People who survey lakes, slow rivers and harbours need depth, water temperature and position along many lines, often where a manned boat is too big or too slow to launch. They need a small remote-controlled survey boat that one person carries from a car and launches from the bank. It measures depth and temperature itself and carries one further instrument under its hull.

The boat works among weed, stones and jetties. It turns on the spot at the end of each line, comes alongside walls, runs aground and gets picked up by whatever fender is nearest. It must be seen from the shore at dusk, be charged without being opened, and have one switch that cuts everything.

The maker is a small filament-printing workshop. Its printer bed is 250 × 210 mm, and it has no moulds.

| Need | Target or limit |
|---|---|
| Yearly volume | 10 |
| Length × width × height | 750 × 330 × 350 mm at most |
| Mass, ready to run, without payload | 5 kg at most |
| Payload | 0.5 kg, on four M4 screws at 80 × 50 mm |
| Payload supply | 14.8 V, 0.5 A; four-pole A-coded M12 plug |
| Draught at rest | 150 mm at most |
| Survey speed | 1 m/s |
| Running time | 1.3 h at 45 W average |
| Heel when turning on the spot at full thrust | 5° at most |
| Sealing, closed | IP65 |
| Propeller guarding | no gap admits a 12 mm finger |
| Grounding | on a stone at 1 m/s; set down from 100 mm |
| Fending | 100 N knock at the bow; boat lifted by one fender, 50 N |
| Lost radio signal | thrust stops within 1 s |

---

## What the water and the bank ask

With 0.5 kg of payload and a 5 kg boat, the hull may have to carry 5.5 kg. I allow 5 N of drag at 1 m/s, a tenth of the weight, and 3 N for a 10 m/s headwind on 0.05 m² of front. Cruising therefore takes about 8 N.

The hard cases are ashore and aground. I take 460 N upward on one foot when the boat is set down, 100 N sideways on a foot, 500 N on the bottom when it rides over a stone, and 100 N sideways on a thruster.

## A hull that stays upright but fits the bed

| Hull | Result |
|---|---|
| Catamaran, 330 wide | 2.75 L a side at 600 long, 55 deep and 0.75 full gives hulls 111 wide: too narrow for one 138 mm electronics tray, and two lids to seal |
| Plain hull, 200 wide | about 7 mm of metacentric height: 13 to 25° of heel in the turn |
| Plain hull, 290 wide | a section is wider than the 250 mm bed, so the bottom needs a lengthwise seam |
| Hull 200 wide with bonded sponsons | chosen |

Each sponson adds about 5,490 mm² of water plane, 115 mm off the centre line. That gives 2 × 5,490 × 115² / 4.5 million mm³ = 32 mm of an estimated 39 mm metacentric height.

The hull is 578 long. Two halves of 289 do not lie on the bed, so it is three sections of 198, 200 and 180, joined at double walls with dowels. At 55 mm draught it carries about 5.15 kg, with 77 mm of freeboard; 5.5 kg would sink it about 4 mm deeper.

## Turning on the spot without rolling the sounder

| Drive | Result |
|---|---|
| One propeller and a rudder | the rudder has no grip at standstill |
| Two open propellers | they turn the boat, but fingers reach the blades |
| Two ducted thrusters, 140 mm apart | chosen; no rudder, linkage or moving hull seal |

In the turn one propeller runs ahead and the other astern, so the torques of the opposite-handed pair add: 2 × 0.25 = 0.50 N m. Level shafts would leave all of that as roll. Sloping them 7° gives an opposing couple of 2 × 25 × sin 7° × 0.07 = 0.43 N m. The remaining 0.07 N m heels the boat about 2°. If the propellers need only 0.15 N m at that thrust, it heels 4° the other way.

## Thrust, motor and bearings

- **Power:** 25 N through a 62 mm bore ideally takes 25^1.5 / (2√(1000 × 0.00302)) = 36 W. At half that efficiency it is 72 W, or 2,750 rpm at 0.25 N m.
- **Motor:** a flooded 28 mm outrunner gives 0.032 N m/A, so 8 A supplies 0.25 N m. It runs at 4,400 rpm unloaded. The propeller sits directly on its 4 mm shaft.
- **Bearings:** water-lubricated flanged sleeves. Thrust bears on a washer of 37 mm²: 25 / 37 = 0.7 MPa.
- **Mount:** 100 N sideways on the nozzle acts 73 mm below the centre of the four transom screws. They stand 15.8 mm from that centre, so the twist loads each with 7,300 / (4 × 15.8) = 115 N. Direct shear adds 25 N to each, and the 43 mm overhang pulls two of them with at most 4,300 / (2 × 26.8) = 80 N. Two cheeks brace the bracket.
- **Fingers:** the widest gap is 8.9 mm at the inlet and 10.4 mm at the outlet grille.

## Stones, walls and hands

A skeg ahead of each nozzle reaches 80 mm below the bottom and 26 mm below the thruster. It is printed standing on its after edge, so a side knock bends it along the layers. At 100 N the fin's worst section in plain bending, about halfway down, is 59 × 7.1 mm with a 35 mm lever: 3,500 / 492 = 7 MPa. The flange at its screws is worked harder, at an estimated 18 MPa. Set down at 460 N, the 18 × 6 mm foot, less its bevel, carries 4.4 MPa.

A 14 mm fairing, flush with the sounder, lifts the hull over stones on a 19° ramp.

Four guards hang from a plate above the foredeck. Printing them as part of the hull would save screws, but a broken guard would then mean a broken hull section. Two M6 nylon screws hold each one. A hard-pushed bow guard comes to rest on the hull's belt.

The plate is 6 mm thick. At 4 mm, lifting by one side guard would stress it to an estimated 26 MPa, against about 35 along its layers: too close for a boat that can fall on a foot. At 6 mm it carries 26 × (4 / 6)² = 12 MPa, or at most 26 × (6 / 8)² = 15 MPa on the 2 mm pads under the screw heads.

## What is printed, and what is not

Ten boats a year do not justify moulds. PETG is chosen because PLA softens at about 60 °C in a closed, sunlit car, and ABS warps in pieces this large.

| Pieces | Material, process | Demand on the shape |
|---|---|---|
| Hull and deck sections | PETG, printed, brushed with epoxy | hull keel down, deck top down; 2.2 to 2.8 mm skins |
| Sponsons, upstand, fairing | PETG, printed, epoxy | flat glue faces, no feather edges |
| Deckhouse, cabin, cabin roof | PETG, printed, epoxy | deckhouse and roof upside down |
| Antenna cap, lamp reflector | PETG, printed | one flat face |
| Guards, plate, pedestal, bracket | PETG, printed | guards lie on their slotted face |
| Nozzles, grilles, nose cones, mounts, skegs | PETG, printed | struts, grille bars and skegs bend along their layers |
| Trays | PETG, printed | flat floors |
| Panes | 1 mm acrylic, laser-cut | flat |
| Gaskets, battery pad, buoyancy | closed-cell foam, cut | constant thickness |
| Heat spreaders | 2 mm aluminium 5052, laser-cut | flat |
| Power and lamp boards | FR4 boards | keyed sockets |

## Keeping water out while letting people in

The deckhouse is the hatch. It slides over a 12 mm upstand, and eight M3 screws squeeze a 3 mm sponge gasket to 2.1 mm. The clear opening is 136 × 156 mm, so the battery comes out through it. A key stops the hatch going on back to front.

Motor leads enter through glands 35 mm above the water line. A membrane vent evens out the pressure. Switch and charging socket sit on the after deck. Payload screws go into blind inserts that do not pierce the bottom.

## Energy and wiring

A bought 14.8 V, 5 Ah pack holds 74 Wh. The run takes 45 × 1.3 = 58.5 Wh, or 79 %. Electronics take about 5 W and the payload 7 W, which leaves some 33 W for propulsion.

The pack feeds a 25 A fuse, the main switch, then a 10 A fuse for each speed controller. A bought autopilot mixes throttle and steering, logs the sensors and sets neutral when the signal is lost. Switch leads clip along the port side; charging and cabin leads run to starboard. Payload and charger plugs have different codings.

Four lamps shine forward from the cabin. Alone they would show no light to someone astern, so a sealed 40 lm all-round lamp stands on the cabin roof, above everything else. Spread over a full sphere, that is 40 / (4π) = 3.18 cd, or 3.18 / 300² = 35 millionths of a lux at 300 m. Against a dusk sky the eye needs roughly 10 millionths.

## Building and servicing

1. Bond the hull sections; fit the bottom fittings, fairing and skegs.
2. Build the thrusters aside and screw them to the transom.
3. Fit trays, controllers and boards while the hull is open.
4. Bond on the decks, upstand and sponsons; screw on the guards.
5. Strap in the battery, build the cabin with its lamps and radios onto the hatch, plug in the leads and close it.

Thrusters, skegs, guards and battery unscrew or lift out later. Decks and sponsons do not.

## Check against the brief

| Target | Verdict |
|---|---|
| Size | met: 667 × 290 × 332 mm, within 750 × 330 × 350 |
| Mass | to be weighed; 3.75 kg estimated, up to 4.6 kg with solid, coated skins |
| Payload and supply | met: 0.5 kg, M4 at 80 × 50, 14.8 V; 0.5 A through a 0.75 A fuse and a four-pole A-coded M12 socket |
| Draught | met: 135 + 4 = 139 mm over the skegs at 5.5 kg, against 150 |
| 1 m/s | to be tested; 2 × 25 × 0.15 / 0.25 = 30 N at rated torque and standstill, against about 8 N |
| 1.3 h at 45 W | not shown yet: it uses 79 % of the nominal charge, and the rest must cover cold, ageing and the diode in the charging circuit, which leaves the cells slightly short of full; a run on a pack charged through the deck socket has to be timed |
| Heel | to be tested; 2 to 4° estimated |
| IP65 | to be tested |
| 12 mm finger | met: 10.4 mm at most |
| Grounding, setting down | to be tested |
| Bow knock, lift by one fender | to be tested; the lift stresses the guard plate to an estimated 12 to 15 MPa |
| Stop within 1 s | to be tested |
| Seen from the shore at dusk | to be tested; the all-round lamp gives about three times the light needed at 300 m |
| 10 a year | no moulds needed, and the largest print, the 240 × 204 mm deckhouse, fits the bed; the printing hours for one boat are still to be added up |
| One switch cuts everything | met: drives, control and payload are fed from behind it |
| Charging while closed | met: the deck socket feeds the pack with the hatch shut |
| Weed | to be tested; strands can pass the 8.9 mm inlet gaps, and the controller cuts off a stalled motor |
| Harbour water | salt soak needed: brass inserts and aluminium motor feet touch stainless steel under water |

Weak spots, still open:

- Full thrust from rest passes 58 mm below the estimated mass centre: 50 × 0.058 = 2.9 N m, against an estimated 3.7 N m of righting moment by the stern. The autopilot therefore raises the throttle over one second. If starts from rest show that this is too little, full throttle must be capped.
- The bow guards leave 84 mm between their knuckles, and a thin post can reach the stem. The stem must then take the 100 N knock itself; if it cracks in the test, a bar has to close the gap.
- Ashore the boat rests on skegs and forefoot. A payload deeper than about 40 mm touches the ground, and beyond the fairing's 14 mm it can strike stones. The buyer has yet to say how deep the instrument is; a deep one needs a stand and a guard of its own.

design.py (build123d, millimetres) builds the pieces and their assembly, and ends with product, the parts list, where each made piece names the folder of its shop programs. Its other words: bodies: what moves as one, the first standing still; joins: how the copies of a body hold; joints: a tree, each at 0 in the pose drawn; holds_by: the pair that keeps a setting, or hand, or load; stops: copies that meet at the end of a range; cables: drawn only; order: each copy with the way it comes from, and how far; show: about six seconds of the product at work; in_place: wound, tied or threaded where it sits; yearly: how many are made in a year; spec: the ratings, loads, sizes and flows of such a product; drives: what moves each axis; tools: tool points with their payload; balances: it walks, flies, swims or balances. Part 1 of 3:

FILE: design.py
"""Remote-controlled survey boat: printed hull with two sponsons, four fender guards and two ducted thrusters.

+y runs aft from the nose, +x to port, z up from the heels of the skegs; the water line lies at z = 135.
Hull, deck and superstructure are drawn from this one datum."""

import math
from functools import cache

from build123d import *


# ---------------------------------------------------------------- hull lines
KEEL_Z, BILGE_Z = 80, 100
CHINE_Z, SEAM_Z, BAND_Z, DECK_Z = 145, 190, 200, 212
LENGTH, TRANSOM_X = 580, 90  # the transom is upright and carries the thrusters
SIDE_X, SIDE_FROM, SIDE_TO = 100, 290, 545  # the flat sides that carry the sponsons
FLAT_SIDE = [(SIDE_X, SIDE_FROM), (SIDE_X, SIDE_TO)]
QUARTER = [*FLAT_SIDE, (TRANSOM_X, LENGTH)]
FLOOR_X, FLOOR_END = 87, 562  # the flat of the bottom
GUNWALE = (30, 28, [(88, 173), *QUARTER])
# level: centre and radius of the nose, then the corners of the port side
HULL_LINES = {
    KEEL_Z: (90, 8, [(46, 185), (FLOOR_X, SIDE_FROM), (FLOOR_X, SIDE_TO), (82, FLOOR_END)]),
    BILGE_Z: (71, 8, [(56, 182), *QUARTER]),
    CHINE_Z: (30, 8, [(72, 178), *QUARTER]),
    SEAM_Z: GUNWALE,
    BAND_Z: GUNWALE,
    DECK_Z: (33, 18, [(76, 176), *FLAT_SIDE, (88, LENGTH - 10)]),
}
BOW_BELT, BOW_BELT_Z = [(37.5, 47), (84.5, 160)], (163, 185)
BOW_CHEEK = {CHINE_Z: [(35, 95), (66, 166), (66, 168)], BOW_BELT_Z[0]: [(43, 95), (73, 135), (70, 158)]}  # a creased facet under the belt
WALL, SIDE_WALL = 2.6, 2.4  # bottom and bow; topsides abaft the bow and the deck's skirt, six whole beads
DECK_T = 2.2
THIN = 2  # wall of the superstructure
FIT, SLIDE = 0.2, 0.3  # glue gap and push fit between prints; sliding fit
LEAD_IN = 0.5
FORE_CUT, AFT_CUT = 200, 400  # the hull is bonded from three sections that fit the printer
BULKHEAD, FRAME = 1.4, 3.6  # each section's half of the bonded wall
FRAME_OPENING = [(79, 97), (87, 105), (87, DECK_Z)]
CLIP_X, CLIP_HEIGHTS, CLIP_HOLE, CLIP_THROAT = 91, (148, 170), 4.4, 0.7  # notches in the frame that hold the leads; throat as a share of the hole
LIMBER = [(5, 0), (5, 2), (0.5, 7.5)]  # a pointed arch that lets water from the stern through the frame to the leak sensor
LIP_H, LIP_T = 5, 2  # the deck sits over this lip
DOWEL_D, DOWEL_L, DOWEL_Z, DOWEL_BLOCK = 4, 12, 88, (10, 9, 12)
DOWELS = {FORE_CUT: 36, AFT_CUT: 72}  # joint: distance from the centre line
PEG_D, PEG_Z, PEG_Y = 6, 170, (360, 470)  # cones that locate the sponsons
FOAM_T, FOAM_Z, FOAM_X = 20, (102, 190), (40, 66)

SPONSON = [(86, 285), (129, 338), (138, 440), (129, 505), (86, 540)]
SPONSON_TOP = 207
SPONSON_BILGE = [(BILGE_Z, 28), (124, 4)]
SPONSON_LEVELS = [*SPONSON_BILGE, (150, 4), (156, 0), (193, 0), (SPONSON_TOP, 14)]  # height, inset
SPONSON_WALL, SPONSON_BACK = 1.6, 1.2  # the back is bonded to the hull's side
SPONSON_ROOM = [(102, 28.4), (125, 5.4), (149, 5.4), (154.5, -0.4), (160, -0.4), (165, -5), (180, -5), (180.4, SPONSON_WALL), (192.4, SPONSON_WALL), (SPONSON_TOP - SPONSON_WALL, 14.8)]
SPONSON_GABLE = 8  # a fillet at the foot of the back wall closes the room in a ridge, so that it prints without a bridge
SPONSON_ENDS = (296, 534)
SPONSON_LAND = 1  # a square rim on the glue face in place of a feather edge
SPONSON_STRAKES = [(147, 158, 2), (158, 182, 7)]  # from, to, how far it stands out

# ---------------------------------------------------------------- fasteners
CLEAR = {3: 3.4, 4: 4.5, 6: 6.6}
INSERT_L, INSERT_D = {3: 5, 4: 8}, {3: 4, 4: 5.6}  # brass heat-set inserts: length, and the hole that their maker asks for
SHORT_INSERT = 4
INSERT_ROOM = 2  # hole below an insert
BOSS_D = {3: 9, 4: 11}
BOARD_HOLE = 3.2
SUNK_D = {3: 6.7, 4: 9}  # heads of ISO 10642
HEAD_POCKET = {3: 6.2}
WASHERS = {10: (20, 10.5, 2), 16: (30, 17, 3)}  # ISO 7089: outside, bore, thickness

# ---------------------------------------------------------------- through-hull fittings
PANEL_PLAY = 0.2  # in the holes for their M10, M12 and M16 threads
FITTING_SEAT, SEAT_LAND = 6, 7  # thickness of the bottom under a nut, and the flat round the hole
FITTING_HEAD, FITTING_L, PROBE_TIP = (18, 6), 14, (6, 11)  # M10 glands and probe
GLAND_Z, GLAND_NUT = 170, (14, 8)  # the motor leads enter the transom above the water
DRAIN_Z, BOW_DRAIN_AT = 112, (0, 189)  # low in the transom; in the foredeck, under the window of the guard plate
DRAIN_FLANGE, DRAIN_BARREL = (20, 2), (13, 3)  # bonded socket for an M10 x 1 plug
# female M12 panel sockets of IEC 61076-2-101 and -111, mounted from inside; two flats on the M16 x 1.5 barrel key each in its hole
M12_FLANGE, M12_BACK, M12_BARREL, M12_FLATS, M12_NUT = (22, 4), (14, 6), (16, 13), 14, (19, 3)
M12_DEPTH, M12_INSERT, M12_CONTACTS, M12_CAP = 8, 8.1, (1.2, 5), (15, 5)  # thread's depth, contact carrier, its holes and their circle, cap's head
VENT_HEAD, VENT_L = (19, 6), 11
SEALS = {10: (11, 1.5), 12: (13, 1.5), 16: (20, 2), "socket": (17, 1.5)}  # thread: bore and cord of the O-ring under the head
SEAL_SQUEEZE = 0.22

# ---------------------------------------------------------------- guards
KNUCKLE_Z, GUARD_TOP = 210, 240
GUARD_T = 4
GUARD_DROP, FLANGE_W = 98, 27  # the lower edge is under water
GUARD_SCREW_END = 15
KNUCKLE_BLEND, SLOT_END_R = (17, 12), 2.4  # the blend inside the knuckle ends so far along the shoulder and the skirt
BOW_GUARD = dict(knuckle=(42, 0), heading=28, length=110, lean=19, inset=42, sweep=42, screws_in=(16, 11), slots_at=55, slots_way=1)
SIDE_GUARD = dict(knuckle=(113, 149), heading=9, length=115, lean=15, inset=38, sweep=18, screws_in=(11, 11), slots_at=60, slots_way=-1)
# cut-outs right through each guard: along it from their middle, down from the knuckle
GUARD_SLOTS = [
    [(-14.5, 35), (6, 51), (6, 58.5), (-9.5, 46), (-9.5, 90), (-14.5, 90)],
    [(14, 24), (14, 90), (9, 83), (-6, 71.5), (-6, 64.5), (9, 76), (9, 24)],
]
PLATE_T = 6
PLATE_Z = GUARD_TOP - GUARD_T - PLATE_T
PLATE = [(24.5, 60), (74.5, 160), (94, 284)]
PLATE_WINDOW, PLATE_WINDOW_Y = (84, 56), 208
PLATE_PAD = (14, 2)  # under each screw's head, where a lift by one guard bends the plate most
PEDESTAL_Y, PEDESTAL_FOOT, PEDESTAL_HEAD = 133, (58, 82), (48, 72)
PEDESTAL_POCKETS = [(40, 36), (14, 64)]
PEDESTAL_SCREWS = [(x, PEDESTAL_Y + y) for x in (13, -13) for y in (-24, 24)]
BRACKET_Y, BRACKET_T = 255, 12
BRACKET = [(83, DECK_Z), (83, 218), (68, PLATE_Z)]
BRACKET_SLOT = [(62, 221.5), (62, 224), (68, 226), (78.5, 217.5), (78.5, 214), (71, 214)]
BRACKET_WINDOW = (66, 11)
BRACKET_SCREWS = [(x, BRACKET_Y) for x in (42, -42)]

# ---------------------------------------------------------------- deckhouse, which is the hatch
HATCH_Y, HATCH_W, HATCH_L, HATCH_R = 400, 140, 160, 10
HATCH_SCREWS = [(x, HATCH_Y + y) for x in (85, -85) for y in (-75, -25, 25, 75)]
HATCH_HEAD_Z, COAMING_H = DECK_Z + 7, 16  # the coaming keeps the deck flat under the gasket
TRUNK_T, WEB, WEEP = 1.6, (14, 3), (2, 3)  # a weep hole empties each screw's well
UPSTAND_H, UPSTAND_T, UPSTAND_LAP, UPSTAND_FOOT = 12, 1.8, 6, (1.4, 0.4)  # above the deck, wall, bonded lap in the opening, shoulder on the deck
HATCH_KEY, UPSTAND_KEY = (12, 2), 6  # a rib at the opening's fore edge, and one so high on the upstand, on which a hatch turned end for end stands proud
TRUNK_MOUTH = (2.2, 2.6)  # its lead-in clears the upstand's shoulder
CORD, GROOVE_W, GROOVE_D, GROOVE_LAND = 3, 3.8, 2.1, 2  # sponge gaskets, squeezed 30%
GROOVE_PINCH, PINCH_SPOTS = 2.7, (-0.35, 0, 0.35)  # pairs of ribs grip the gasket; their places as shares of each side
GASKET_OUT = GROOVE_LAND + GROOVE_W / 2  # from an opening to the middle of its gasket
HATCH_GASKET_OUT = TRUNK_MOUTH[0] + GASKET_OUT
HOUSE_TOP, HOUSE_ROOF = 249, 2.5
HOUSE = [(60, 284), (104, 322), (117, 400), (120, 468), (100, 516)]
HOUSE_LEVELS = [(SPONSON_TOP + 0.4, 0), (229, 5), (240, 14), (HOUSE_TOP, 24)]  # height, inset
HOUSE_ENDS = (296, 500)
LEAD_HOLE, LEAD_HOLE_D, CABIN_LEAD_D, GROMMET_LIP = (-17, 400), 18, 3.2, 1.2

# ---------------------------------------------------------------- cabin
CABIN_TOP, CABIN_FRONT, TOWER_X, TOWER_BACK = 294, 314, 55, 385
TOWER = [(41, CABIN_FRONT), (TOWER_X, 330), (TOWER_X, TOWER_BACK)]
WING_FRONT, WING_X, WING_SHOULDER, WING_INSET = 355, 79, 284, 9
WING = [(WING_X, WING_FRONT), (WING_X, TOWER_BACK), (66, 428)]
SALOON_X, SALOON_FRONT, SALOON_BACK, SALOON_TOP, SALOON_CHAMFER = 74, 375, 450, 276, 3
STERN_X, STERN_BACK, STERN_TOP, EAVE = 75, 486, 268, 2
CABIN_FLOOR, CABIN_SILL = 2, (9, 3.8)  # the sill round the opening carries the gasket's groove
CABIN_WELL_Y, CABIN_WELL, CABIN_WELL_R = 411, (88, 118), 5  # opening in the cabin's floor
CABIN_SCREWS = [(x, CABIN_WELL_Y + y) for x in (39, -39) for y in (-54, 0, 54)]
CABIN_LUG, CABIN_LUG_X, CABIN_RIB = (11, 7), 56, 2.4  # each boss is the end of a lug that crosses the gasket, with a rib on to the wall
ROOF_CENTRE, ROOF_RIM, ROOF_TOP = 330, 297, 312
ROOF_EAVE, ROOF_CROWN = (56, 42, TOWER_BACK), (42, 28, 362)  # half width, reach forward, after end
CAP_T = 2
CAP = [(69, 365), (69, 383), (59, 418)]
CAP_WINDOW, CAP_WINDOW_Y = (40, 24), 402
PANE_T, PANE_Z = 1, 259
WING_PANE, WING_PANE_X = (13, 14), 69
SIDE_PANE, SIDE_PANE_Y = (30, 12), 430
LAMP_X, LAMP_Z, LAMP_PITCH = 17, 276.5, 21
BAY_MOUTH, BAY_BACK, BAY_DEPTH = (30, 32), (18, 31), 20
BAY_BAR, BAY_BAR_Z = (2, 2), 1.2  # across each bay between its lamps, clear of the resistors
REFLECTOR_W = 72
LAMP_PANE = (68, 35)  # clear, keeps spray out of the bays
LAMP_BOARD, BOARD_T, BOARD_R = (68, 34), 1.6, 3
LAMP_BOARD_Y = CABIN_FRONT + THIN + BAY_DEPTH
LAMPS = [(x, y) for x in (LAMP_X, -LAMP_X) for y in (LAMP_PITCH / 2, -LAMP_PITCH / 2)]
LAMP_BOARD_HOLES = [(0, 13), (0, -13)]
LAMP_SOCKETS = {"J1": ("GH10", -17, -12), "J2": ("GH6", 17, 10), "J3": ("GH4", -17, 10), "J4": ("GH4", 17, -12), "J5": ("GH2", 28, 14)}  # on the back
RECEIVER, RECEIVER_AT = (16, 26, 7), (-26, 436)
RADIO, RADIO_AT = (24, 45, 9), (17, 425)
GNSS = (20, 20, 12)
ROOF_LAMP_AT, ROOF_LAMP_HEAD, ROOF_LAMP_L = (0, 345), (22, 20), 10  # shines all round, above everything else; M12 stem

# ---------------------------------------------------------------- thrusters; z runs aft from the nozzle's mouth
# The shafts slope just so far that, in a turn, the roll from the thrusts' upright parts cancels the roll from the propellers' torques.
# They lie as high as the propellers' 40 mm of immersion allows, so that full thrust trims the boat little.
THRUSTER_X, THRUSTER_Y, AXIS_Z, SHAFT_ANGLE = 70, LENGTH + 15, 67, 7  # middle of the nozzle's mouth
NOZZLE_D, NOZZLE_BORE, NOZZLE_L = 69, 62, 62
NOZZLE_FLARE, NOZZLE_WAIST, NOZZLE_TAIL = (1.5, 8), 28, 1.6  # mouth, start of the outer taper, wall at the outlet
POD_D, SEAT_T, STRUT_T, CONE_L, CONE_SEAT = 30, 6, 3, 20, 8
GRILLE_T, GRILLE_BAR, GRILLE_RINGS, INLET_RING, RING_T = 4, 2, (18, 40), 46, 1.2  # no gap takes a 12 mm finger
LUG_D, LUG_PCD, LUG_L = 8, 71, 14  # ribs that carry the grille
MOTOR_D, MOTOR_PCD, FOOT_T, BELL_L = 28, 19, 6, 24  # 2828 motor, four M3 on a 19 mm circle
WINDING_D, WINDING_L, TUBE_D, AIR_GAP = 22, 16, 9, 0.3
SHAFT_D, SHAFT_END, TUBE_Z = 4, 60.5, (10, 32)  # a flanged sleeve bears on each end of the stator's tube
SLEEVE_D, SLEEVE_L, SLEEVE_FLANGE, SLEEVE_PLAY = 6, 6, (9, 1), 0.06
SHIM_D, SHIM_T, END_FLOAT = 8, 0.5, 0.1  # DIN 988 thrust washers, each this far off its flange
SHIM_Z = (TUBE_Z[0] - SLEEVE_FLANGE[1] - END_FLOAT - SHIM_T, TUBE_Z[1] + SLEEVE_FLANGE[1] + END_FLOAT)
CIRCLIP_D, CIRCLIP_T, CIRCLIP_GROOVE, CLIP_SLOT = 7, 0.6, 3.2, 7.6  # DIN 6799; it slides in along a slot across the foot
CIRCLIP_Z = SHIM_Z[0] - CIRCLIP_T
BELL_Z = SEAT_T + FOOT_T + 1
PROP_D, PROP_PITCH, HUB_D, HUB_Z, HUB_L = 60, 54, 13, 40, 14
BLADE = [(5, 12, 2.6), (13, 19, 2), (21, 23, 1.6), (27, 19, 1.3), (31, 9, 1.1)]  # radius, chord, thickness
PIN_D, PIN_L, PRESS = 1.5, 10, 0.02  # pin and sleeves are this much larger than their holes
PIN_Z = HUB_Z + PIN_D / 2
MOTOR_LEAD_Z, MOTOR_LEAD_D = SEAT_T + FOOT_T / 2, 4.5
SADDLE_W, SADDLE_H, SADDLE_L = 30, 42, 53
SADDLE_SCREWS = [(x, z) for x in (9, -9) for z in (15, 46)]
MOUNT_T, MOUNT_TOP, CHEEK_T, CHEEK_DROP = 5, 157, 2.6, 3  # the cheeks brace the foot and straddle the saddle
MOUNT_X, MOUNT_ROWS, MOUNT_PEGS = 9, (124, 150), (130, 144)  # screws and locating cones on the transom
MOUNT_SCREWS = [(x, z) for x in (MOUNT_X, -MOUNT_X) for z in MOUNT_ROWS]
# a skeg ahead of each nozzle rides over stones and stands on the ground; y from the after end of its root, z from the bottom
SKEG_Y, SKEG_L, SKEG_FOOT = SIDE_TO, 110, 18
SKEG = [(0, 0), (0, -KEEL_Z), (-SKEG_FOOT, -KEEL_Z), (-SKEG_L, -2), (-SKEG_L, 0)]
SKEG_FLANGE_X, SKEG_FLANGE_T, SKEG_EDGE = 17, 5, 3  # the leading edge is bevelled to this width
SKEG_SECTION = [(SKEG_FLANGE_X, 0), (SKEG_FLANGE_X, -SKEG_FLANGE_T), (6.3, -SKEG_FLANGE_T), (4.8, -7.5), (4, -14), (3, -KEEL_Z)]  # half thickness, height
SKEG_SCREW_X, SKEG_ROWS = 11, (-12, -76)
SKEG_SCREWS = [(x, y) for x in (SKEG_SCREW_X, -SKEG_SCREW_X) for y in SKEG_ROWS]
RIB_T = 2.2  # girders and floors over the skegs
WEB_FRAME, WEB_FRAME_T = [(SIDE_X - 1, 140), (SIDE_X - 3, 140), (82, 112), (58, 108), (42, 93)], 3.2  # upper edge of the web frames; thickness of the one over the skegs' heels

# ---------------------------------------------------------------- equipment in the hull
TRAY_Z, TRAY_T, STANDOFF = 94, 3, 6
BOARD_Z = TRAY_Z + TRAY_T + STANDOFF
TRAY_Y, TRAY, TRAY_WINDOW, STANDOFF_D = 354, (138, 80), (56, 46), 8
TRAY_SCREWS = [(x, y) for x in (63, -63) for y in (-26, 26)]  # a driver reaches them through the hatch
POWER_AT, POWER_BOARD = (16, 350), (80, 70)
POWER_HOLES = [(x, y) for x in (35.5, -35.5) for y in (30.5, -30.5)]
POWER_SOCKETS = {  # kind, place, turn
    "J1": ("XT60", -24, 7, 0), "F1": ("Fuse", -5, 5, 0), "J2": ("Mini-Fit", 30, 9.5, 90),
    "F2": ("Fuse", 9, 27.5, 0), "J3": ("XT30", 24, 27.5, 180), "F3": ("Fuse", -9, 27.5, 180), "J4": ("XT30", -24, 27.5, 0), "J5": ("GH6", -34, -7, 90),
    "J6": ("GH2", 34, -21, 180), "J7": ("VH2", -14, -21, 180),
}
PILOT_AT, PILOT_SIZE, PILOT_PITCH = (-47, 355), 40, 30.5  # standard 30.5 mm autopilot pattern
PILOT_HOLES = [(x * PILOT_PITCH / 2, y * PILOT_PITCH / 2) for x in (1, -1) for y in (1, -1)]
PILOT_SOCKETS = {
    "power": ("GH6", 17, 0, 90), "cabin": ("GH10", 0, 0, 90), "port": ("GH4", 5, 17, 0), "starboard": ("GH4", -5, 17, 0),
    "sounder": ("GH4", 5, -17, 0), "probe": ("GH4", -5, -17, 0), "leak": ("GH4", 8.5, 0, 90), "payload": ("GH4", 5, -11, 0),
}
CARD_SLOT, CARD_END = (15, 15, 2), (3, 11, 0.8)  # push-push microSD holder on top; the card stands out over the free edge
# length, width, height, depth of the pocket, wall, height of the plug's grip, pin pitch
CONNECTORS = {
    "XT60": (15.6, 8.2, 15.5, 7, 1, 8, 7.2),
    "XT30": (10.2, 5.2, 10.5, 5.5, 0.8, 6, 5),
    "Mini-Fit": (24, 9.2, 17.6, 12, 1, 14, 10),
    "VH2": (7.9, 8.5, 10.9, 7.7, 0.8, 5.6, 3.96),
    "Fuse": (16, 6.7, 7.4, 6, 2.4, 9, 9.9),
    **{f"GH{n}": (1.25 * n + 3.25, 4.2, 4.2, 3.2, 0.7, 2.2, 1.25) for n in (2, 4, 6, 10)},
}
SOLDER_PINS = {  # drill, places
    "XT60": (4.5, [(3.6, 0), (-3.6, 0)]),
    "XT30": (2.7, [(2.5, 0), (-2.5, 0)]),
    "Mini-Fit": (2.8, [*[(x, y) for x in (5, -5) for y in (2.2, -2.2)], (10.7, 1.8), (-10.7, 1.8)]),
    "VH2": (1.7, [(1.98, 0.55), (-1.98, 0.55)]),
    "Fuse": (1.8, [(x, y) for x in (4.96, -4.96) for y in (1.7, -1.7)]),
}
BATTERY = (48, 142, 38)
CRADLE, CRADLE_Y = (51, 157), 485  # takes the usual 4S 5 Ah packs, up to 155 x 50
BATTERY_Y, BATTERY_Z = CRADLE_Y - (CRADLE[1] - BATTERY[1]) / 2, TRAY_Z + TRAY_T
BATTERY_PAD = (CRADLE[0] - 1, 24, CRADLE[1] - BATTERY[1])  # foam fills what a shorter pack leaves
CRADLE_WALL, CRADLE_H, CRADLE_EAR = 2.2, 12, 14
CRADLE_SIDE, STRAP_SLOT = 4, 3.4  # the side walls run on outside the strap slots
CRADLE_WINDOW, CRADLE_WINDOW_Y = (36, 60), 34
CRADLE_SCREWS = [(x, y) for x in (34, -34) for y in (-70, 52)]
STRAP_W, STRAP_T, STRAP_Y = 20, 1.5, (-52, -14)  # from the cradle's middle
SPREADER, SPREADER_T, SPREADER_AT, SPREADER_Z = (44, 46), 2, (64, 435), 109
SPREADER_HOLES = [(-16, 17), (-16, -17)]
ESC, ESC_X = (24, 34, 9), 70
ESC_Z = SPREADER_Z + SPREADER_T
SOUNDER_AT, SOUNDER_HEAD, SOUNDER_STEM = (0, 280), (44, 14), 24  # M16 x 1.5 stem
PROBE_AT, PAYLOAD_SOCKET_AT = (-42, 280), (42, 280)  # a further sensor plugs into that socket from outside
FAIRING_H, FAIRING_ROOT, FAIRING_FACE = SOUNDER_HEAD[1], [(34, 212), (66, 244), (66, 316)], [(40, 252), (58, 270), (58, 306)]  # flush with the sounder
FAIRING_LAND = 0.6  # a square rim on the glue face in place of a feather edge
FAIRING_FRAME_Y = 311  # a frame inside carries the fairing's after end, and the bulkhead its fore end
FAIRING_WELL, FAIRING_GROOVE = 26, 8  # room for the socket's spanner and plug; the groove leads water past the probe's tip
PAYLOAD_Y = 350  # four blind M4 inserts in the bottom carry that sensor, near the centre of mass
PAYLOAD_HOLES = [(x, PAYLOAD_Y + y) for x in (40, -40) for y in (-25, 25)]
LEAK_AT, LEAK = (-68, 297), (14, 20, 4)
SWITCH_AT, VENT_AT, CHARGE_AT, CHARGE_LEAD_D = (45, 545), (0, 545), (-45, 545), 4  # M12, M12 and M16 panel holes
SWITCH_BODY, SWITCH_BUSH, SWITCH_THROW, SWITCH_POLES, SWITCH_TAB = (18, 29, 19), 12, 24, (7, -7), 8
LEVER_D, LEVER_BALL, LEVER_L, LEVER_PIVOT = 3.6, 6.4, 15, 5.5

ON_BASE = (Align.CENTER, Align.CENTER, Align.MIN)
HANGING = (Align.CENTER, Align.CENTER, Align.MAX)
UP, DOWN, AFT, FORE, PORT, STARBOARD = (0, 0, 1), (0, 0, -1), (0, 1, 0), (0, -1, 0), (1, 0, 0), (-1, 0, 0)
DOWNSTREAM = (0, math.cos(math.radians(SHAFT_ANGLE)), -math.sin(math.radians(SHAFT_ANGLE)))
UPSTREAM, SADDLE_UP = (0, -DOWNSTREAM[1], -DOWNSTREAM[2]), (0, -DOWNSTREAM[2], DOWNSTREAM[1])
SIDES = (1, -1)
FAR = 1000
LENGTHWISE = Rot(0, 0, 90)


# ================================================================ outlines
def level(z):
    return Plane.XY.offset(z)


def both(half):
    """An outline from its port half."""
    return [*half, *[(-x, y) for x, y in reversed(half)]]


def moved(points, at):
    return [(x + at[0], y + at[1]) for x, y in points]


def plan(half, z, inset=0):
    with BuildSketch(level(z)) as outline:
        Polygon(*both(half), align=None)
        if inset:
            offset(amount=-inset, kind=Kind.INTERSECTION)
    return outline.sketch


def hull_plan(z, inset=0):
    """The hull's outline at any height, between two of its lines."""
    low, high = max(h for h in HULL_LINES if h <= z), min(h for h in HULL_LINES if h >= z)
    mix = lambda a, b: a if low == high else a + (b - a) * (z - low) / (high - low)
    (y0, r0, side0), (y1, r1, side1) = HULL_LINES[low], HULL_LINES[high]
    centre, radius = mix(y0, y1), mix(r0, r1)
    side = [(mix(a[0], b[0]), mix(a[1], b[1])) for a, b in zip(side0, side1)]
    x, y = side[0]
    angle = math.atan2(y - centre, x) - math.acos(radius / math.hypot(x, y - centre))
    tangent = (radius * math.cos(angle), centre + radius * math.sin(angle))
    with BuildSketch(level(z)) as outline:
        with BuildLine():
            Polyline(*both([tangent, *side]))
            ThreePointArc((-tangent[0], tangent[1]), (0, centre - radius), tangent)
        make_face()
        if inset:
            offset(amount=-inset, kind=Kind.INTERSECTION)
    return outline.sketch


def ring(size, radius, out, width, z=0, y=0):
    """A band of that width whose middle runs so far outside a rounded opening."""
    with BuildSketch(level(z)) as band:
        with Locations((0, y)):
            for grow, mode in ((out + width / 2, Mode.ADD), (out - width / 2, Mode.SUBTRACT)):
                RectangleRounded(size[0] + 2 * grow, size[1] + 2 * grow, radius + grow, mode=mode)
    return band.sketch


def gasket_groove(size, radius, out, z, y):
    """What is cut out for a gasket round that opening: a groove with pairs of ribs that grip it."""
    across = (size[0] / 2 + out, size[1] / 2 + out)
    with BuildPart() as groove:
        with BuildSketch(level(z)):
            add(Pos(0, 0, -z) * ring(size, radius, out, GROOVE_W, z, y))
            for share in PINCH_SPOTS:
                with Locations(*[point for s in SIDES for wall in (GROOVE_W / 2, -GROOVE_W / 2) for point in ((s * across[0] + wall, y + share * size[1]), (share * size[0], y + s * across[1] + wall))]):
                    Circle((GROOVE_W - GROOVE_PINCH) / 2, mode=Mode.SUBTRACT)
        extrude(amount=GROOVE_D)
    return groove.part


def hatch_plan(z, out=0):
    with BuildSketch(level(z)) as outline:
        with Locations((0, HATCH_Y)):
            RectangleRounded(HATCH_W + 2 * out, HATCH_L + 2 * out, HATCH_R + out)
    return outline.sketch


def slab(plane, corners, thickness):
    """An outline in that plane, as thick to either side."""
    with BuildPart() as piece:
        with BuildSketch(plane):
            Polygon(*corners, align=None)
        extrude(amount=thickness / 2, both=True)
    return piece.part


def lofted(outlines):
    with BuildPart() as body:
        loft(list(outlines), ruled=True)
    return body.part


def between(body, start, end):
    """The part of a body between two stations."""
    with BuildPart() as piece:
        add(body)
        with Locations((0, (start + end) / 2, 0)):
            Box(FAR, end - start, FAR, mode=Mode.INTERSECT)
    return piece.part


def mirrored(piece, about=Plane.YZ):
    with BuildPart() as other:
        add(mirror(piece, about, mode=Mode.PRIVATE))
    return other.part


def lengthwise(body):
    """The longest pieces are drawn with x running aft, as they lie on the printer's bed."""
    with BuildPart() as piece:
        with Locations(LENGTHWISE.inverse()):
            add(body)
    return piece.part


@cache
def insert_hole(d, length=None):
    """Blind hole for a heat-set insert, from z = 0 down, with its lead-in."""
    with BuildPart() as hole:
        Cylinder(INSERT_D[d] / 2, (length or INSERT_L[d]) + (1 if length else INSERT_ROOM), align=HANGING)
        Cone(INSERT_D[d] / 2, INSERT_D[d] / 2 + 0.3, 0.3, align=HANGING)
    return hole.part


@cache
def socket_seat():
    """The seat of an M12 socket, from z = 0 up, and its keyed hole."""
    with BuildPart() as pad:
        Cylinder(M12_BARREL[0] / 2 + SEAT_LAND, FITTING_SEAT, align=ON_BASE)
    with BuildPart() as hole:
        with BuildSketch():
            Circle((M12_BARREL[0] + PANEL_PLAY) / 2)
            Rectangle(M12_FLATS + PANEL_PLAY, FAR, mode=Mode.INTERSECT)
        extrude(amount=FITTING_SEAT)
    return pad.part, hole.part


def facing(point, way):
    """A place whose z points that way."""
    return Location(Plane(origin=point, z_dir=way))


def at_height(points, z, way=UP):
    return [facing((x, y, z), way) for x, y in points]


def on_transom(points, way=AFT, y=LENGTH):
    return [facing((x, y, z), way) for x, z in points]


# ================================================================ hull
MOUNT_HOLES = [p for s in SIDES for p in moved(MOUNT_SCREWS, (s * THRUSTER_X, 0))]
SKEG_HOLES = [p for s in SIDES for p in moved(SKEG_SCREWS, (s * THRUSTER_X, SKEG_Y))]
GLANDS = [(s * THRUSTER_X, GLAND_Z) for s in SIDES]
BLIND_BOSS = INSERT_L[4] + INSERT_ROOM + WALL  # no insert pierces the skin
SPREADER_POSTS = [(s * x, y) for s in SIDES for x, y in moved(SPREADER_HOLES, SPREADER_AT)]
TRAY_POSTS, CRADLE_POSTS = moved(TRAY_SCREWS, (0, TRAY_Y)), moved(CRADLE_SCREWS, (0, CRADLE_Y))
LIP_TOP, LIP_INSIDE = SEAM_Z + LIP_H, SIDE_WALL + FIT + LIP_T


@cache
def hull_skin():
    with BuildPart() as skin:
        loft([hull_plan(z) for z in (KEEL_Z, BILGE_Z, CHINE_Z, SEAM_Z)], ruled=True)
        extrude(plan(BOW_BELT, BOW_BELT_Z[0]), BOW_BELT_Z[1] - BOW_BELT_Z[0], dir=UP)
        loft([plan(half, z) for z, half in BOW_CHEEK.items()], ruled=True)
        loft([hull_plan(SEAM_Z, SIDE_WALL + FIT), hull_plan(LIP_TOP - 1, SIDE_WALL + FIT), hull_plan(LIP_TOP, SIDE_WALL + FIT + LEAD_IN)], ruled=True)
    return skin.part


@cache
def hull_room(side):
    levels = [(KEEL_Z + WALL, WALL + 0.2), (BILGE_Z, WALL + 0.2), (BILGE_Z + 4, side), (CHINE_Z, side), (SEAM_Z - 6, side), (SEAM_Z, LIP_INSIDE), (BAND_Z, LIP_INSIDE)]
    return lofted(hull_plan(z, inset) for z, inset in levels)


def hull_section(start, end, fore_wall, aft_wall, side_wall, posts=(), seats=(), blind=(), peg_y=None):
    """An open tub with a wall at each joint. posts: (points, height) for M3 inserts; seats: (points, thread) for through-hull fittings; blind: M4 inserts from below."""
    with BuildPart() as tub:
        add(between(hull_skin(), start, end))
        add(between(hull_room(side_wall), start + fore_wall, end - aft_wall), mode=Mode.SUBTRACT)
        if AFT_CUT in (start, end):  # this wall is an open frame
            with BuildSketch(Plane.XZ.offset(-AFT_CUT)):
                Polygon(*both(FRAME_OPENING), align=None)
                with Locations((0, KEEL_Z + WALL)):
                    Polygon(*both(LIMBER), align=None)
                for side, heights, hole in ((1, CLIP_HEIGHTS, CLIP_HOLE), (-1, CLIP_HEIGHTS[:1], CHARGE_LEAD_D), (-1, CLIP_HEIGHTS[1:], CABIN_LEAD_D)):
                    with Locations(*[(side * CLIP_X, z) for z in heights]):
                        Circle(hole / 2)
                        Rectangle(2 * FRAME, CLIP_THROAT * hole, align=(Align.MAX if side > 0 else Align.MIN, Align.CENTER))
            extrude(amount=FRAME + 1, both=True, mode=Mode.SUBTRACT)
        for cut, way in ((start, 1), (end, -1)):
            if cut in DOWELS:
                with Locations(*[(s * DOWELS[cut], cut + way * DOWEL_BLOCK[1] / 2, KEEL_Z + 1) for s in SIDES]):
                    Box(*DOWEL_BLOCK, align=ON_BASE)
                with Locations(*[facing((s * DOWELS[cut], cut, DOWEL_Z), (0, -way, 0)) for s in SIDES]):
                    CounterSinkHole((DOWEL_D + FIT) / 2, DOWEL_D / 2 + LEAD_IN, DOWEL_L / 2 + 0.4, 90)
        for points, top in posts:
            with Locations(*at_height(points, KEEL_Z + 1)):
                Cylinder(BOSS_D[3] / 2, top - KEEL_Z - 1, align=ON_BASE)
            with Locations(*at_height(points, top)):
                add(insert_hole(3), mode=Mode.SUBTRACT)
        for points, thread in seats:
            with Locations(*at_height(points, KEEL_Z)):
                Cylinder(thread / 2 + SEAT_LAND, FITTING_SEAT, align=ON_BASE)
                Cylinder((thread + PANEL_PLAY) / 2, FITTING_SEAT, align=ON_BASE, mode=Mode.SUBTRACT)
        if blind:
            with Locations(*at_height(blind, KEEL_Z)):
                Cylinder(BOSS_D[4] / 2, BLIND_BOSS, align=ON_BASE)
            with Locations(*at_height(blind, KEEL_Z, DOWN)):
                add(insert_hole(4), mode=Mode.SUBTRACT)
        if peg_y:
            with Locations(*[facing((s * SIDE_X, peg_y, PEG_Z), (s, 0, 0)) for s in SIDES]):
                Cone(PEG_D / 2, PEG_D / 2 - THIN, THIN, align=ON_BASE)
    return tub.part


def web_frame(y, thickness):
    """A rib across the bottom and up both bilges, with a limber hole; it ends 1 inside the skin."""
    with BuildPart() as frame:
        with BuildSketch(Plane.XZ.offset(-y)):
            Polygon(*both([(FLOOR_X - 1, KEEL_Z + 1), (SIDE_X - 1, BILGE_Z + 1), *WEB_FRAME]), align=None)
            with Locations((0, KEEL_Z + 1)):
                Polygon(*both(LIMBER), align=None, mode=Mode.SUBTRACT)
        extrude(amount=thickness / 2, both=True)
    return frame.part


def make_hull_bow():
    return hull_section(0, FORE_CUT, 0, BULKHEAD, WALL + 0.1)


def make_hull_middle():
    pad, hole = socket_seat()
    with BuildPart() as middle:
        add(hull_section(FORE_CUT, AFT_CUT, BULKHEAD, FRAME, SIDE_WALL, [(TRAY_POSTS, TRAY_Z)], [([SOUNDER_AT], 16), ([PROBE_AT], 10)], PAYLOAD_HOLES, PEG_Y[0]))
        add(web_frame(FAIRING_FRAME_Y, RIB_T))
        with Locations((*PAYLOAD_SOCKET_AT, KEEL_Z)):
            add(pad)
            add(hole, mode=Mode.SUBTRACT)
    return middle.part


def make_hull_stern():
    """A girder over each skeg rises as a knee behind the thruster's mount; a floor ties the skeg's fore bosses to the bilge, and a frame from side to side takes a knock on its heel."""
    low, high, skin, deep = KEEL_Z + 1, KEEL_Z + BLIND_BOSS, LENGTH - 1, LENGTH - BLIND_BOSS  # ribs end 1 inside the skin
    half, flare = BOSS_D[4] / 2, (SIDE_X - FLOOR_X) / (BILGE_Z - KEEL_Z)
    first, last = SKEG_Y + SKEG_ROWS[1], SKEG_Y + SKEG_ROWS[0]
    knee = [(first, low), (FLOOR_END - 1, low), (skin, BILGE_Z + 1), (skin, MOUNT_ROWS[1]), (deep, MOUNT_ROWS[1]), (last, WEB_FRAME[3][1]), (first, high)]
    floor = [(THRUSTER_X - SKEG_SCREW_X, low), (FLOOR_X - 1, low), (FLOOR_X - 1.5 + flare * BLIND_BOSS, high), (THRUSTER_X - SKEG_SCREW_X, high)]
    seat = WASHERS[10][0] / 2 + LEAD_IN
    with BuildPart() as stern:
        add(hull_section(AFT_CUT, LENGTH + THIN, FRAME, 0, SIDE_WALL, [(CRADLE_POSTS, TRAY_Z), (SPREADER_POSTS, SPREADER_Z)], blind=SKEG_HOLES, peg_y=PEG_Y[1]))
        add(web_frame(last, WEB_FRAME_T))
        for s in SIDES:
            add(slab(Plane.YZ.offset(s * THRUSTER_X), knee, RIB_T))
            add(slab(Plane.XZ.offset(-first), [(s * x, z) for x, z in floor], RIB_T))
            for z in MOUNT_ROWS:  # a block for each pair of inserts, sloping underneath
                add(slab(Plane.YZ.offset(s * THRUSTER_X), [(skin, z + half), (deep, z + half), (deep, z - half), (skin, z - half - skin + deep)], 2 * (MOUNT_X + half)))
            with Locations(*on_transom([(s * THRUSTER_X, z) for z in MOUNT_PEGS])):
                Cone(PEG_D / 2, PEG_D / 2 - THIN, THIN, align=ON_BASE)
        with Locations(*on_transom(GLANDS, FORE, skin)):
            Cone(seat + FITTING_SEAT - 1, seat, FITTING_SEAT - 1, align=ON_BASE)
        with Locations(*on_transom(GLANDS)):
            Hole((10 + PANEL_PLAY) / 2, FITTING_SEAT)
        with Locations(*on_transom([(0, DRAIN_Z)])):
            Hole(DRAIN_BARREL[0] / 2 + FIT, WALL + 1)
        with Locations(*on_transom(MOUNT_HOLES), *at_height(SKEG_HOLES, KEEL_Z, DOWN)):
            add(insert_hole(4), mode=Mode.SUBTRACT)
    return stern.part


def make_sensor_fairing():
    """A ramp that lifts the hull over stones and branches, with the probe and the payload socket sunk in it. The heads of sounder and probe locate it; z = 0 is the hull's bottom."""
    with BuildPart() as fairing:
        loft([plan(FAIRING_ROOT, 0), plan(FAIRING_ROOT, -FAIRING_LAND), plan(FAIRING_FACE, -FAIRING_H)], ruled=True)
        for at, d in ((SOUNDER_AT, SOUNDER_HEAD[0] + 2 * SLIDE), (PROBE_AT, FITTING_HEAD[0] + 2 * SLIDE), (PAYLOAD_SOCKET_AT, FAIRING_WELL)):
            with Locations(at):
                CounterSinkHole(d / 2, d / 2 + LEAD_IN, FAIRING_H, 90)
        with Locations((*PROBE_AT, -FITTING_HEAD[1])):
            Box(FAIRING_GROOVE, FAR, FAIRING_H, align=HANGING, mode=Mode.SUBTRACT)
    return fairing.part


@cache
def make_port_sponson():
    """A closed float; the hull's cones enter its two holes."""
    with BuildPart() as void:
        loft([plan(SPONSON, z, inset) for z, inset in SPONSON_ROOM], ruled=True)
        split(bisect_by=Plane.YZ.offset(SIDE_X + SPONSON_BACK + SPONSON_LAND))
        extrude(void.faces().sort_by(Axis.X)[0], SPONSON_LAND)
        split(bisect_by=Plane(origin=(SIDE_X + SPONSON_BACK + SPONSON_GABLE, 0, SPONSON_ROOM[0][0]), z_dir=(1, 0, 1)))
    with BuildPart() as sponson:
        loft([plan(SPONSON, z, inset) for z, inset in SPONSON_LEVELS], ruled=True)
        for low, high, out in SPONSON_STRAKES:
            extrude(plan(SPONSON, low, -out), high - low, dir=UP)
        split(bisect_by=Plane.YZ.offset(SIDE_X + SPONSON_LAND))
        extrude(sponson.faces().sort_by(Axis.X)[0], SPONSON_LAND)
        add(between(void.part, SPONSON_ENDS[0] + SPONSON_WALL, SPONSON_ENDS[1] - SPONSON_WALL), mode=Mode.SUBTRACT)
        with Locations(*[facing((SIDE_X, y, PEG_Z), PORT) for y in PEG_Y]):
            Cylinder(PEG_D / 2 + FIT, THIN, align=ON_BASE, mode=Mode.SUBTRACT)
    return lengthwise(between(sponson.part, *SPONSON_ENDS))


def make_starboard_sponson():
    return mirrored(make_port_sponson(), Plane.XZ)


def make_buoyancy_block():
    with BuildPart() as block:
        with BuildSketch() as outline:
            Polygon(*both([(FOAM_X[0], 0), (FOAM_X[1], FOAM_Z[1] - FOAM_Z[0])]), align=None)
            fillet(outline.vertices(), 4)
        extrude(amount=FOAM_T)
    return block.part


# ================================================================ deck
@cache
def deck_skin():
    return lofted(hull_plan(z) for z in (SEAM_Z, BAND_Z, DECK_Z))


@cache
def deck_room():
    return lofted([hull_plan(SEAM_Z, SIDE_WALL), hull_plan(BAND_Z - 2, SIDE_WALL), hull_plan(BAND_Z, WALL + 0.2), hull_plan(DECK_Z - DECK_T, WALL + 0.2)])


def deck_section(start, end, fore_wall, aft_wall, inserts, holes=(), hole_d=0):
    """A cap over the hull's lip, with a beam at each joint. inserts: (points, thread) in blind bosses."""
    with BuildPart() as lip_room:
        add(deck_room())
        split(bisect_by=level(LIP_TOP + FIT), keep=Keep.BOTTOM)
    with BuildPart() as deck:
        add(between(deck_skin(), start, end))
        add(between(deck_room(), start + fore_wall, end - aft_wall), mode=Mode.SUBTRACT)
        add(lip_room.part, mode=Mode.SUBTRACT)
        if AFT_CUT in (start, end):  # the hatch opening and its coaming
            with BuildPart(mode=Mode.PRIVATE) as coaming:
                extrude(ring((HATCH_W, HATCH_L), HATCH_R, DECK_T / 2, DECK_T, DECK_Z, HATCH_Y), -COAMING_H)
                with Locations((0, HATCH_Y - HATCH_L / 2, DECK_Z)):
                    Box(*HATCH_KEY, UPSTAND_LAP, align=(Align.CENTER, Align.MIN, Align.MAX))
            extrude(hatch_plan(SEAM_Z), DECK_Z - SEAM_Z, mode=Mode.SUBTRACT)
            add(between(coaming.part, start, end))
        for points, d in inserts:
            with Locations(*at_height([p for p in points if start < p[1] < end], DECK_Z)):
                Cylinder(BOSS_D[d] / 2, INSERT_L[d] + INSERT_ROOM + THIN, align=HANGING)
                add(insert_hole(d), mode=Mode.SUBTRACT)
        if holes:
            with Locations(*at_height(holes, DECK_Z)):
                Hole(hole_d / 2, DECK_T)
    return deck.part


def make_deck_bow():
    return deck_section(0, FORE_CUT, 0, BULKHEAD, [(PEDESTAL_SCREWS, 4)], [BOW_DRAIN_AT], DRAIN_BARREL[0] + 2 * FIT)


def make_deck_middle():
    return deck_section(FORE_CUT, AFT_CUT, BULKHEAD, FRAME, [(BRACKET_SCREWS, 4), (HATCH_SCREWS, 3)])


def make_deck_stern():
    pad, hole = socket_seat()
    with BuildPart() as deck:
        add(deck_section(AFT_CUT, LENGTH, FRAME, 0, [(HATCH_SCREWS, 3)], [SWITCH_AT, VENT_AT], 12 + PANEL_PLAY))
        with Locations((*CHARGE_AT, DECK_Z - FITTING_SEAT)):
            add(pad)
            add(hole, mode=Mode.SUBTRACT)
    return deck.part


def make_hatch_upstand():
    """A rim that keeps the deck's water out of the open hatch, and guides the deckhouse on. The deck's rib clocks it; z = 0 is the deck."""
    out, high = UPSTAND_FOOT
    lap = [(-UPSTAND_LAP, -FIT - LEAD_IN), (2 * LEAD_IN - UPSTAND_LAP, -FIT), (0, -FIT)]
    rim = [(0, out), (high, out), (high + out + SLIDE, -SLIDE), (UPSTAND_H - 4 * LEAD_IN, -SLIDE), (UPSTAND_H, -SLIDE - LEAD_IN)]
    fore = HATCH_Y - HATCH_L / 2
    with BuildPart() as upstand:
        for levels in (lap, rim):
            loft([hatch_plan(z, grow) for z, grow in levels], ruled=True)
        add(slab(Plane.YZ, [(fore + 1, 0), (fore - out, 0), (fore - out, UPSTAND_KEY), (fore + 1, UPSTAND_KEY + out + 1)], HATCH_KEY[0]))
        extrude(hatch_plan(-UPSTAND_LAP, -FIT - UPSTAND_T), UPSTAND_LAP + UPSTAND_H, mode=Mode.SUBTRACT)
        with Locations((0, fore, 0)):
            Box(HATCH_KEY[0] + 4 * LEAD_IN, 2 * HATCH_KEY[1], UPSTAND_LAP, align=HANGING, mode=Mode.SUBTRACT)
    return upstand.part


# ================================================================ guards
def upright(guard):
    """A guard is drawn lying on its slotted face; in this plane x runs along its knuckle, y inboard and z up."""
    lean = math.radians(guard["lean"])
    return Plane(origin=(0, 0, 0), x_dir=(1, 0, 0), z_dir=(0, -math.cos(lean), math.sin(lean)))


def flange_holes(guard):
    return [(guard["sweep"] + along, guard["inset"] + inboard) for along, inboard in zip((GUARD_SCREW_END, guard["length"] - GUARD_SCREW_END), guard["screws_in"])]


def knuckle_place(guard, side):
    x, y = guard["knuckle"]
    return Pos(side * x, y, KNUCKLE_Z) * Rot(0, 0, side * (90 - guard["heading"]))


def guard_place(guard, side):
    return knuckle_place(guard, side) * upright(guard).location.inverse()


GUARD_SCREWS = [tuple((knuckle_place(g, s) * Pos(s * x, y)).position)[:2] for g in (BOW_GUARD, SIDE_GUARD) for s in SIDES for x, y in flange_holes(g)]


def guard_shape(guard):
    length, inset, sweep, rise = guard["length"], guard["inset"], guard["sweep"], GUARD_TOP - KNUCKLE_Z
    slant, frame = math.hypot(inset, rise), upright(guard).location
    with BuildSketch(Plane(frame * Rot(math.degrees(math.atan2(rise, inset)), 0, 0))) as shoulder:  # it sweeps aft
        Polygon((0, 0), (length, 0), (length + sweep, slant), (sweep, slant), align=None)
    on_shoulder = (shoulder.workplanes[0].location * Pos(0, KNUCKLE_BLEND[0], -GUARD_T / 2)).position
    with BuildPart() as blend:
        add(slab(Plane.YZ.offset(length / 2), [(GUARD_T / 2, GUARD_T / 2), (KNUCKLE_BLEND[1], GUARD_T / 2), (on_shoulder.Y, on_shoulder.Z)], length + sweep))
        extrude(shoulder.sketch, -KNUCKLE_BLEND[1], mode=Mode.INTERSECT)
    with BuildPart() as piece:
        extrude(shoulder.sketch, -GUARD_T)
        add(blend.part)
        with BuildSketch(Plane(frame * Pos(sweep, inset, rise))):  # flange
            Rectangle(length, FLANGE_W, align=Align.MIN)
        extrude(amount=-GUARD_T)
        with BuildSketch() as skirt:
            Rectangle(length, GUARD_DROP, align=Align.MIN)
            fillet(skirt.vertices().group_by(Axis.Y)[-1], GUARD_T)
            for slot in GUARD_SLOTS:
                Polygon(*[(guard["slots_at"] + guard["slots_way"] * x, y) for x, y in slot[::guard["slots_way"]]], align=None, mode=Mode.SUBTRACT)
            fillet(skirt.vertices().group_by(Axis.Y)[1], SLOT_END_R)
        extrude(amount=GUARD_T)
        with Locations(*[frame * Pos(x, y, rise) for x, y in flange_holes(guard)]):
            Hole(CLEAR[6] / 2, GUARD_T)
    return piece.part


def make_port_bow_guard():
    return guard_shape(BOW_GUARD)


def make_starboard_bow_guard():
    return mirrored(make_port_bow_guard())


def make_port_side_guard():
    return guard_shape(SIDE_GUARD)


def make_starboard_side_guard():
    return mirrored(make_port_side_guard())

def make_guard_plate():
    with BuildPart() as plate:
        with BuildSketch():
            Polygon(*both(PLATE), align=None)
            with Locations((0, PLATE_WINDOW_Y)):
                RectangleRounded(*PLATE_WINDOW, 10, mode=Mode.SUBTRACT)
            with Locations(*GUARD_SCREWS):
                Circle(CLEAR[6] / 2, mode=Mode.SUBTRACT)
        extrude(amount=PLATE_T)
        with Locations(*at_height(PEDESTAL_SCREWS + BRACKET_SCREWS, PLATE_T)):
            Cylinder(PLATE_PAD[0] / 2, PLATE_PAD[1], align=ON_BASE)
            Hole(CLEAR[4] / 2)
    return lengthwise(plate.part)


def make_pedestal():
    height = PLATE_Z - DECK_Z
    with BuildPart() as pedestal:
        for z, size in ((0, PEDESTAL_FOOT), (height, PEDESTAL_HEAD)):
            with BuildSketch(level(z)):
                RectangleRounded(*size, 3)
        loft(ruled=True)
        with BuildSketch():
            for pocket in PEDESTAL_POCKETS:
                RectangleRounded(*pocket, 4)
        extrude(amount=height, mode=Mode.SUBTRACT)
        with Locations(*at_height(moved(PEDESTAL_SCREWS, (0, -PEDESTAL_Y)), height)):
            CounterSinkHole(CLEAR[4] / 2, CLEAR[4] / 2 + LEAD_IN, counter_sink_angle=90)
    return pedestal.part


def make_plate_bracket():
    with BuildPart() as bracket:
        with BuildSketch(Plane.XZ):
            with Locations((0, -DECK_Z)):
                Polygon(*both(BRACKET), align=None)
                for s in SIDES:
                    Polygon(*[(s * x, z) for x, z in BRACKET_SLOT[::s]], align=None, mode=Mode.SUBTRACT)
            with Locations((0, (PLATE_Z - DECK_Z) / 2)):
                SlotOverall(*BRACKET_WINDOW, mode=Mode.SUBTRACT)
        extrude(amount=BRACKET_T / 2, both=True)
        with Locations(*at_height(moved(BRACKET_SCREWS, (0, -BRACKET_Y)), PLATE_Z - DECK_Z)):
            CounterSinkHole(CLEAR[4] / 2, CLEAR[4] / 2 + LEAD_IN, counter_sink_angle=90)
    return bracket.part


# ================================================================ deckhouse and cabin
def make_deckhouse():
    """The hatch: a skirt round a trunk which slides over the upstand and whose rim carries the gasket, with a well for each screw."""
    hatch, rim, ceiling = (HATCH_W, HATCH_L), HATCH_GASKET_OUT + GASKET_OUT, HOUSE_TOP - HOUSE_ROOF
    skin = between(lofted(plan(HOUSE, z, inset) for z, inset in HOUSE_LEVELS), *HOUSE_ENDS)
    room = between(lofted(plan(HOUSE, z, inset + THIN) for z, inset in HOUSE_LEVELS), HOUSE_ENDS[0] + THIN, HOUSE_ENDS[1] - THIN)
    with BuildPart() as void:
        add(room)
        split(bisect_by=level(ceiling), keep=Keep.BOTTOM)
        loft([hatch_plan(z, out) for z, out in ((DECK_Z - 1, rim), (DECK_Z + 4, rim), (DECK_Z + 13, TRUNK_T), (HOUSE_TOP, TRUNK_T))], ruled=True, mode=Mode.SUBTRACT)
        with Locations(*at_height(HATCH_SCREWS, DECK_Z - 1)):
            Cylinder(SUNK_D[3] / 2 + THIN, HOUSE_TOP - DECK_Z, align=ON_BASE, mode=Mode.SUBTRACT)
        with Locations(*[(x - math.copysign(WEB[0] / 2, x), y, DECK_Z - 1) for x, y in HATCH_SCREWS]):  # webs from the wells to the trunk
            Box(*WEB, HOUSE_TOP - DECK_Z, align=ON_BASE, mode=Mode.SUBTRACT)
    with BuildPart() as house:
        add(skin)
        add(void.part, mode=Mode.SUBTRACT)
        with Locations((0, HATCH_Y, DECK_Z)):  # it stands on the deck and hangs down over the sponsons
            Box(2 * (SIDE_X + LEAD_IN), FAR, 10, align=HANGING, mode=Mode.SUBTRACT)
        loft([hatch_plan(z, out) for z, out in ((DECK_Z, TRUNK_MOUTH[0]), (DECK_Z + TRUNK_MOUTH[1], 0), (ceiling, 0))], ruled=True, mode=Mode.SUBTRACT)
        with Locations((0, HATCH_Y - HATCH_L / 2, DECK_Z)):
            Box(HATCH_KEY[0] + 4 * LEAD_IN, 2 * HATCH_KEY[1], UPSTAND_KEY + HATCH_KEY[1], align=ON_BASE, mode=Mode.SUBTRACT)
        add(gasket_groove(hatch, HATCH_R, HATCH_GASKET_OUT, DECK_Z, HATCH_Y), mode=Mode.SUBTRACT)
        with Locations(*at_height(HATCH_SCREWS, HATCH_HEAD_Z)):
            CounterSinkHole(CLEAR[3] / 2, SUNK_D[3] / 2, HATCH_HEAD_Z - DECK_Z, 90)
            Cylinder(SUNK_D[3] / 2 + FIT, HOUSE_TOP - HATCH_HEAD_Z, align=ON_BASE, mode=Mode.SUBTRACT)
        with Locations(*[(x, y + math.copysign(SUNK_D[3] / 2 + THIN / 2, HATCH_Y - y), HATCH_HEAD_Z) for x, y in HATCH_SCREWS]):
            Box(WEEP[0], 2 * THIN, WEEP[1], align=ON_BASE, mode=Mode.SUBTRACT)
        with Locations(*at_height(CABIN_SCREWS, HOUSE_TOP)):
            Hole(CLEAR[3] / 2, HOUSE_ROOF)
        with Locations((*LEAD_HOLE, HOUSE_TOP)):
            CounterSinkHole(LEAD_HOLE_D / 2, LEAD_HOLE_D / 2 + LEAD_IN, HOUSE_ROOF, 90)
    return house.part


def make_hatch_gasket():
    with BuildPart() as gasket:
        extrude(ring((HATCH_W, HATCH_L), HATCH_R, HATCH_GASKET_OUT, CORD), CORD)
    return gasket.part


def make_cabin_gasket():
    with BuildPart() as gasket:
        extrude(ring(CABIN_WELL, CABIN_WELL_R, GASKET_OUT + 1, CORD), CORD)
    return gasket.part


def cabin_body(wall):
    """The wheelhouse tower, the bridge wings and two lower tiers; with a wall, the room inside them."""
    floor = HOUSE_TOP + (CABIN_FLOOR if wall else 0)
    saloon, stern = [(SALOON_X, SALOON_FRONT), (SALOON_X, SALOON_BACK)], [(STERN_X, SALOON_BACK - 2 * wall - 2), (STERN_X, STERN_BACK)]
    with BuildPart() as body:
        extrude(plan(TOWER, floor, wall), CABIN_TOP - floor, dir=UP)
        loft([plan(WING, floor, wall), plan(WING, WING_SHOULDER - wall / 2, wall), plan(WING, CABIN_TOP - wall, WING_INSET + wall / 2)], ruled=True)
        loft([plan(saloon, floor, wall), plan(saloon, SALOON_TOP - SALOON_CHAMFER - wall, wall), plan(saloon, SALOON_TOP - wall, SALOON_CHAMFER + wall)], ruled=True)
        extrude(plan(stern, floor, wall), STERN_TOP - wall - floor, dir=UP)
        if not wall:
            loft([plan(stern, STERN_TOP - 4 - EAVE), plan(stern, STERN_TOP - 4, -EAVE), plan(stern, STERN_TOP - 1, -EAVE)], ruled=True)
    return body.part


SIDE_PANES = [Location(Plane(origin=(s * (SALOON_X - PANE_T), SIDE_PANE_Y, PANE_Z), x_dir=AFT, z_dir=(s, 0, 0))) for s in SIDES]
WING_PANES = [Location(Plane(origin=(s * WING_PANE_X, WING_FRONT + PANE_T, PANE_Z), x_dir=PORT, z_dir=FORE)) for s in SIDES]


def make_cabin():
    with BuildPart() as lugs:
        with BuildSketch(level(HOUSE_TOP)):
            for x, y in CABIN_SCREWS:
                with Locations(Pos(x, y) * Rot(0, 0, 0 if x > 0 else 180)):
                    Circle(CABIN_LUG[0] / 2)
                    Rectangle(CABIN_LUG_X - abs(x), CABIN_LUG[0], align=(Align.MIN, Align.CENTER))
                    Rectangle(SALOON_X - abs(x) - PANE_T / 2, CABIN_RIB, align=(Align.MIN, Align.CENTER))
        extrude(amount=CABIN_LUG[1])
        add(cabin_body(0), mode=Mode.INTERSECT)
    with BuildPart() as cabin:
        add(cabin_body(0))
        add(cabin_body(THIN), mode=Mode.SUBTRACT)
        with BuildSketch(level(HOUSE_TOP)):
            with Locations((0, CABIN_WELL_Y)):
                RectangleRounded(*CABIN_WELL, CABIN_WELL_R)
        extrude(amount=CABIN_FLOOR, mode=Mode.SUBTRACT)
        extrude(ring(CABIN_WELL, CABIN_WELL_R, CABIN_SILL[0] / 2, CABIN_SILL[0], HOUSE_TOP, CABIN_WELL_Y), CABIN_SILL[1])
        add(lugs.part)
        with Locations(*at_height(CABIN_SCREWS, HOUSE_TOP, DOWN)):
            add(insert_hole(3), mode=Mode.SUBTRACT)
        add(gasket_groove(CABIN_WELL, CABIN_WELL_R, GASKET_OUT + 1, HOUSE_TOP, CABIN_WELL_Y), mode=Mode.SUBTRACT)
        with Locations((0, CABIN_FRONT, LAMP_Z - BAY_MOUTH[1] / 2)):  # opening for the lamp bays
            Box(2 * LAMP_X + BAY_MOUTH[0], 2 * THIN, CABIN_TOP - HOUSE_TOP, align=ON_BASE, mode=Mode.SUBTRACT)
        with Locations((0, CAP_WINDOW_Y, CABIN_TOP)):  # window for the satellite receiver
            Box(*CAP_WINDOW, THIN, align=HANGING, mode=Mode.SUBTRACT)
        for places, (width, height) in ((WING_PANES, WING_PANE), (SIDE_PANES, SIDE_PANE)):
            with Locations(*places):
                Box(width + 2 * FIT, height + 2 * FIT, PANE_T, align=ON_BASE, mode=Mode.SUBTRACT)
    return cabin.part


def roof_plan(z, half, reach, back):
    with BuildSketch(level(z)) as outline:
        with BuildLine():
            Polyline((half, ROOF_CENTRE), (half, back), (-half, back), (-half, ROOF_CENTRE))
            EllipticalCenterArc((0, ROOF_CENTRE), half, reach, start_angle=180, arc_size=180)
        make_face()
    return outline.sketch


def make_cabin_roof():
    """A hollow dome with a visor; a spigot behind the lamp board locates it in the tower."""
    spigot = [(TOWER_X, LAMP_BOARD_Y + 10), (TOWER_X, TOWER_BACK)]
    crown = [(30, CABIN_FRONT - 4), (ROOF_CROWN[0] - 1, ROOF_CENTRE), (ROOF_CROWN[0] - 1, ROOF_CROWN[2])]
    with BuildPart() as roof:
        loft([roof_plan(CABIN_TOP, *ROOF_EAVE), roof_plan(ROOF_RIM, *ROOF_EAVE), roof_plan(ROOF_TOP, *ROOF_CROWN)], ruled=True)
        loft([plan(spigot, CABIN_TOP, THIN + FIT), plan(spigot, CABIN_TOP - 2, THIN + FIT), plan(spigot, CABIN_TOP - 3, THIN + FIT + LEAD_IN)], ruled=True)
        loft([plan(TOWER, CABIN_TOP - 3, 2 * THIN + FIT), plan(TOWER, ROOF_RIM, 2 * THIN + FIT), plan(crown, ROOF_TOP - THIN, THIN)], ruled=True, mode=Mode.SUBTRACT)
        with Locations((*ROOF_LAMP_AT, ROOF_TOP)):
            Hole((12 + PANEL_PLAY) / 2, THIN + 1)
    return roof.part
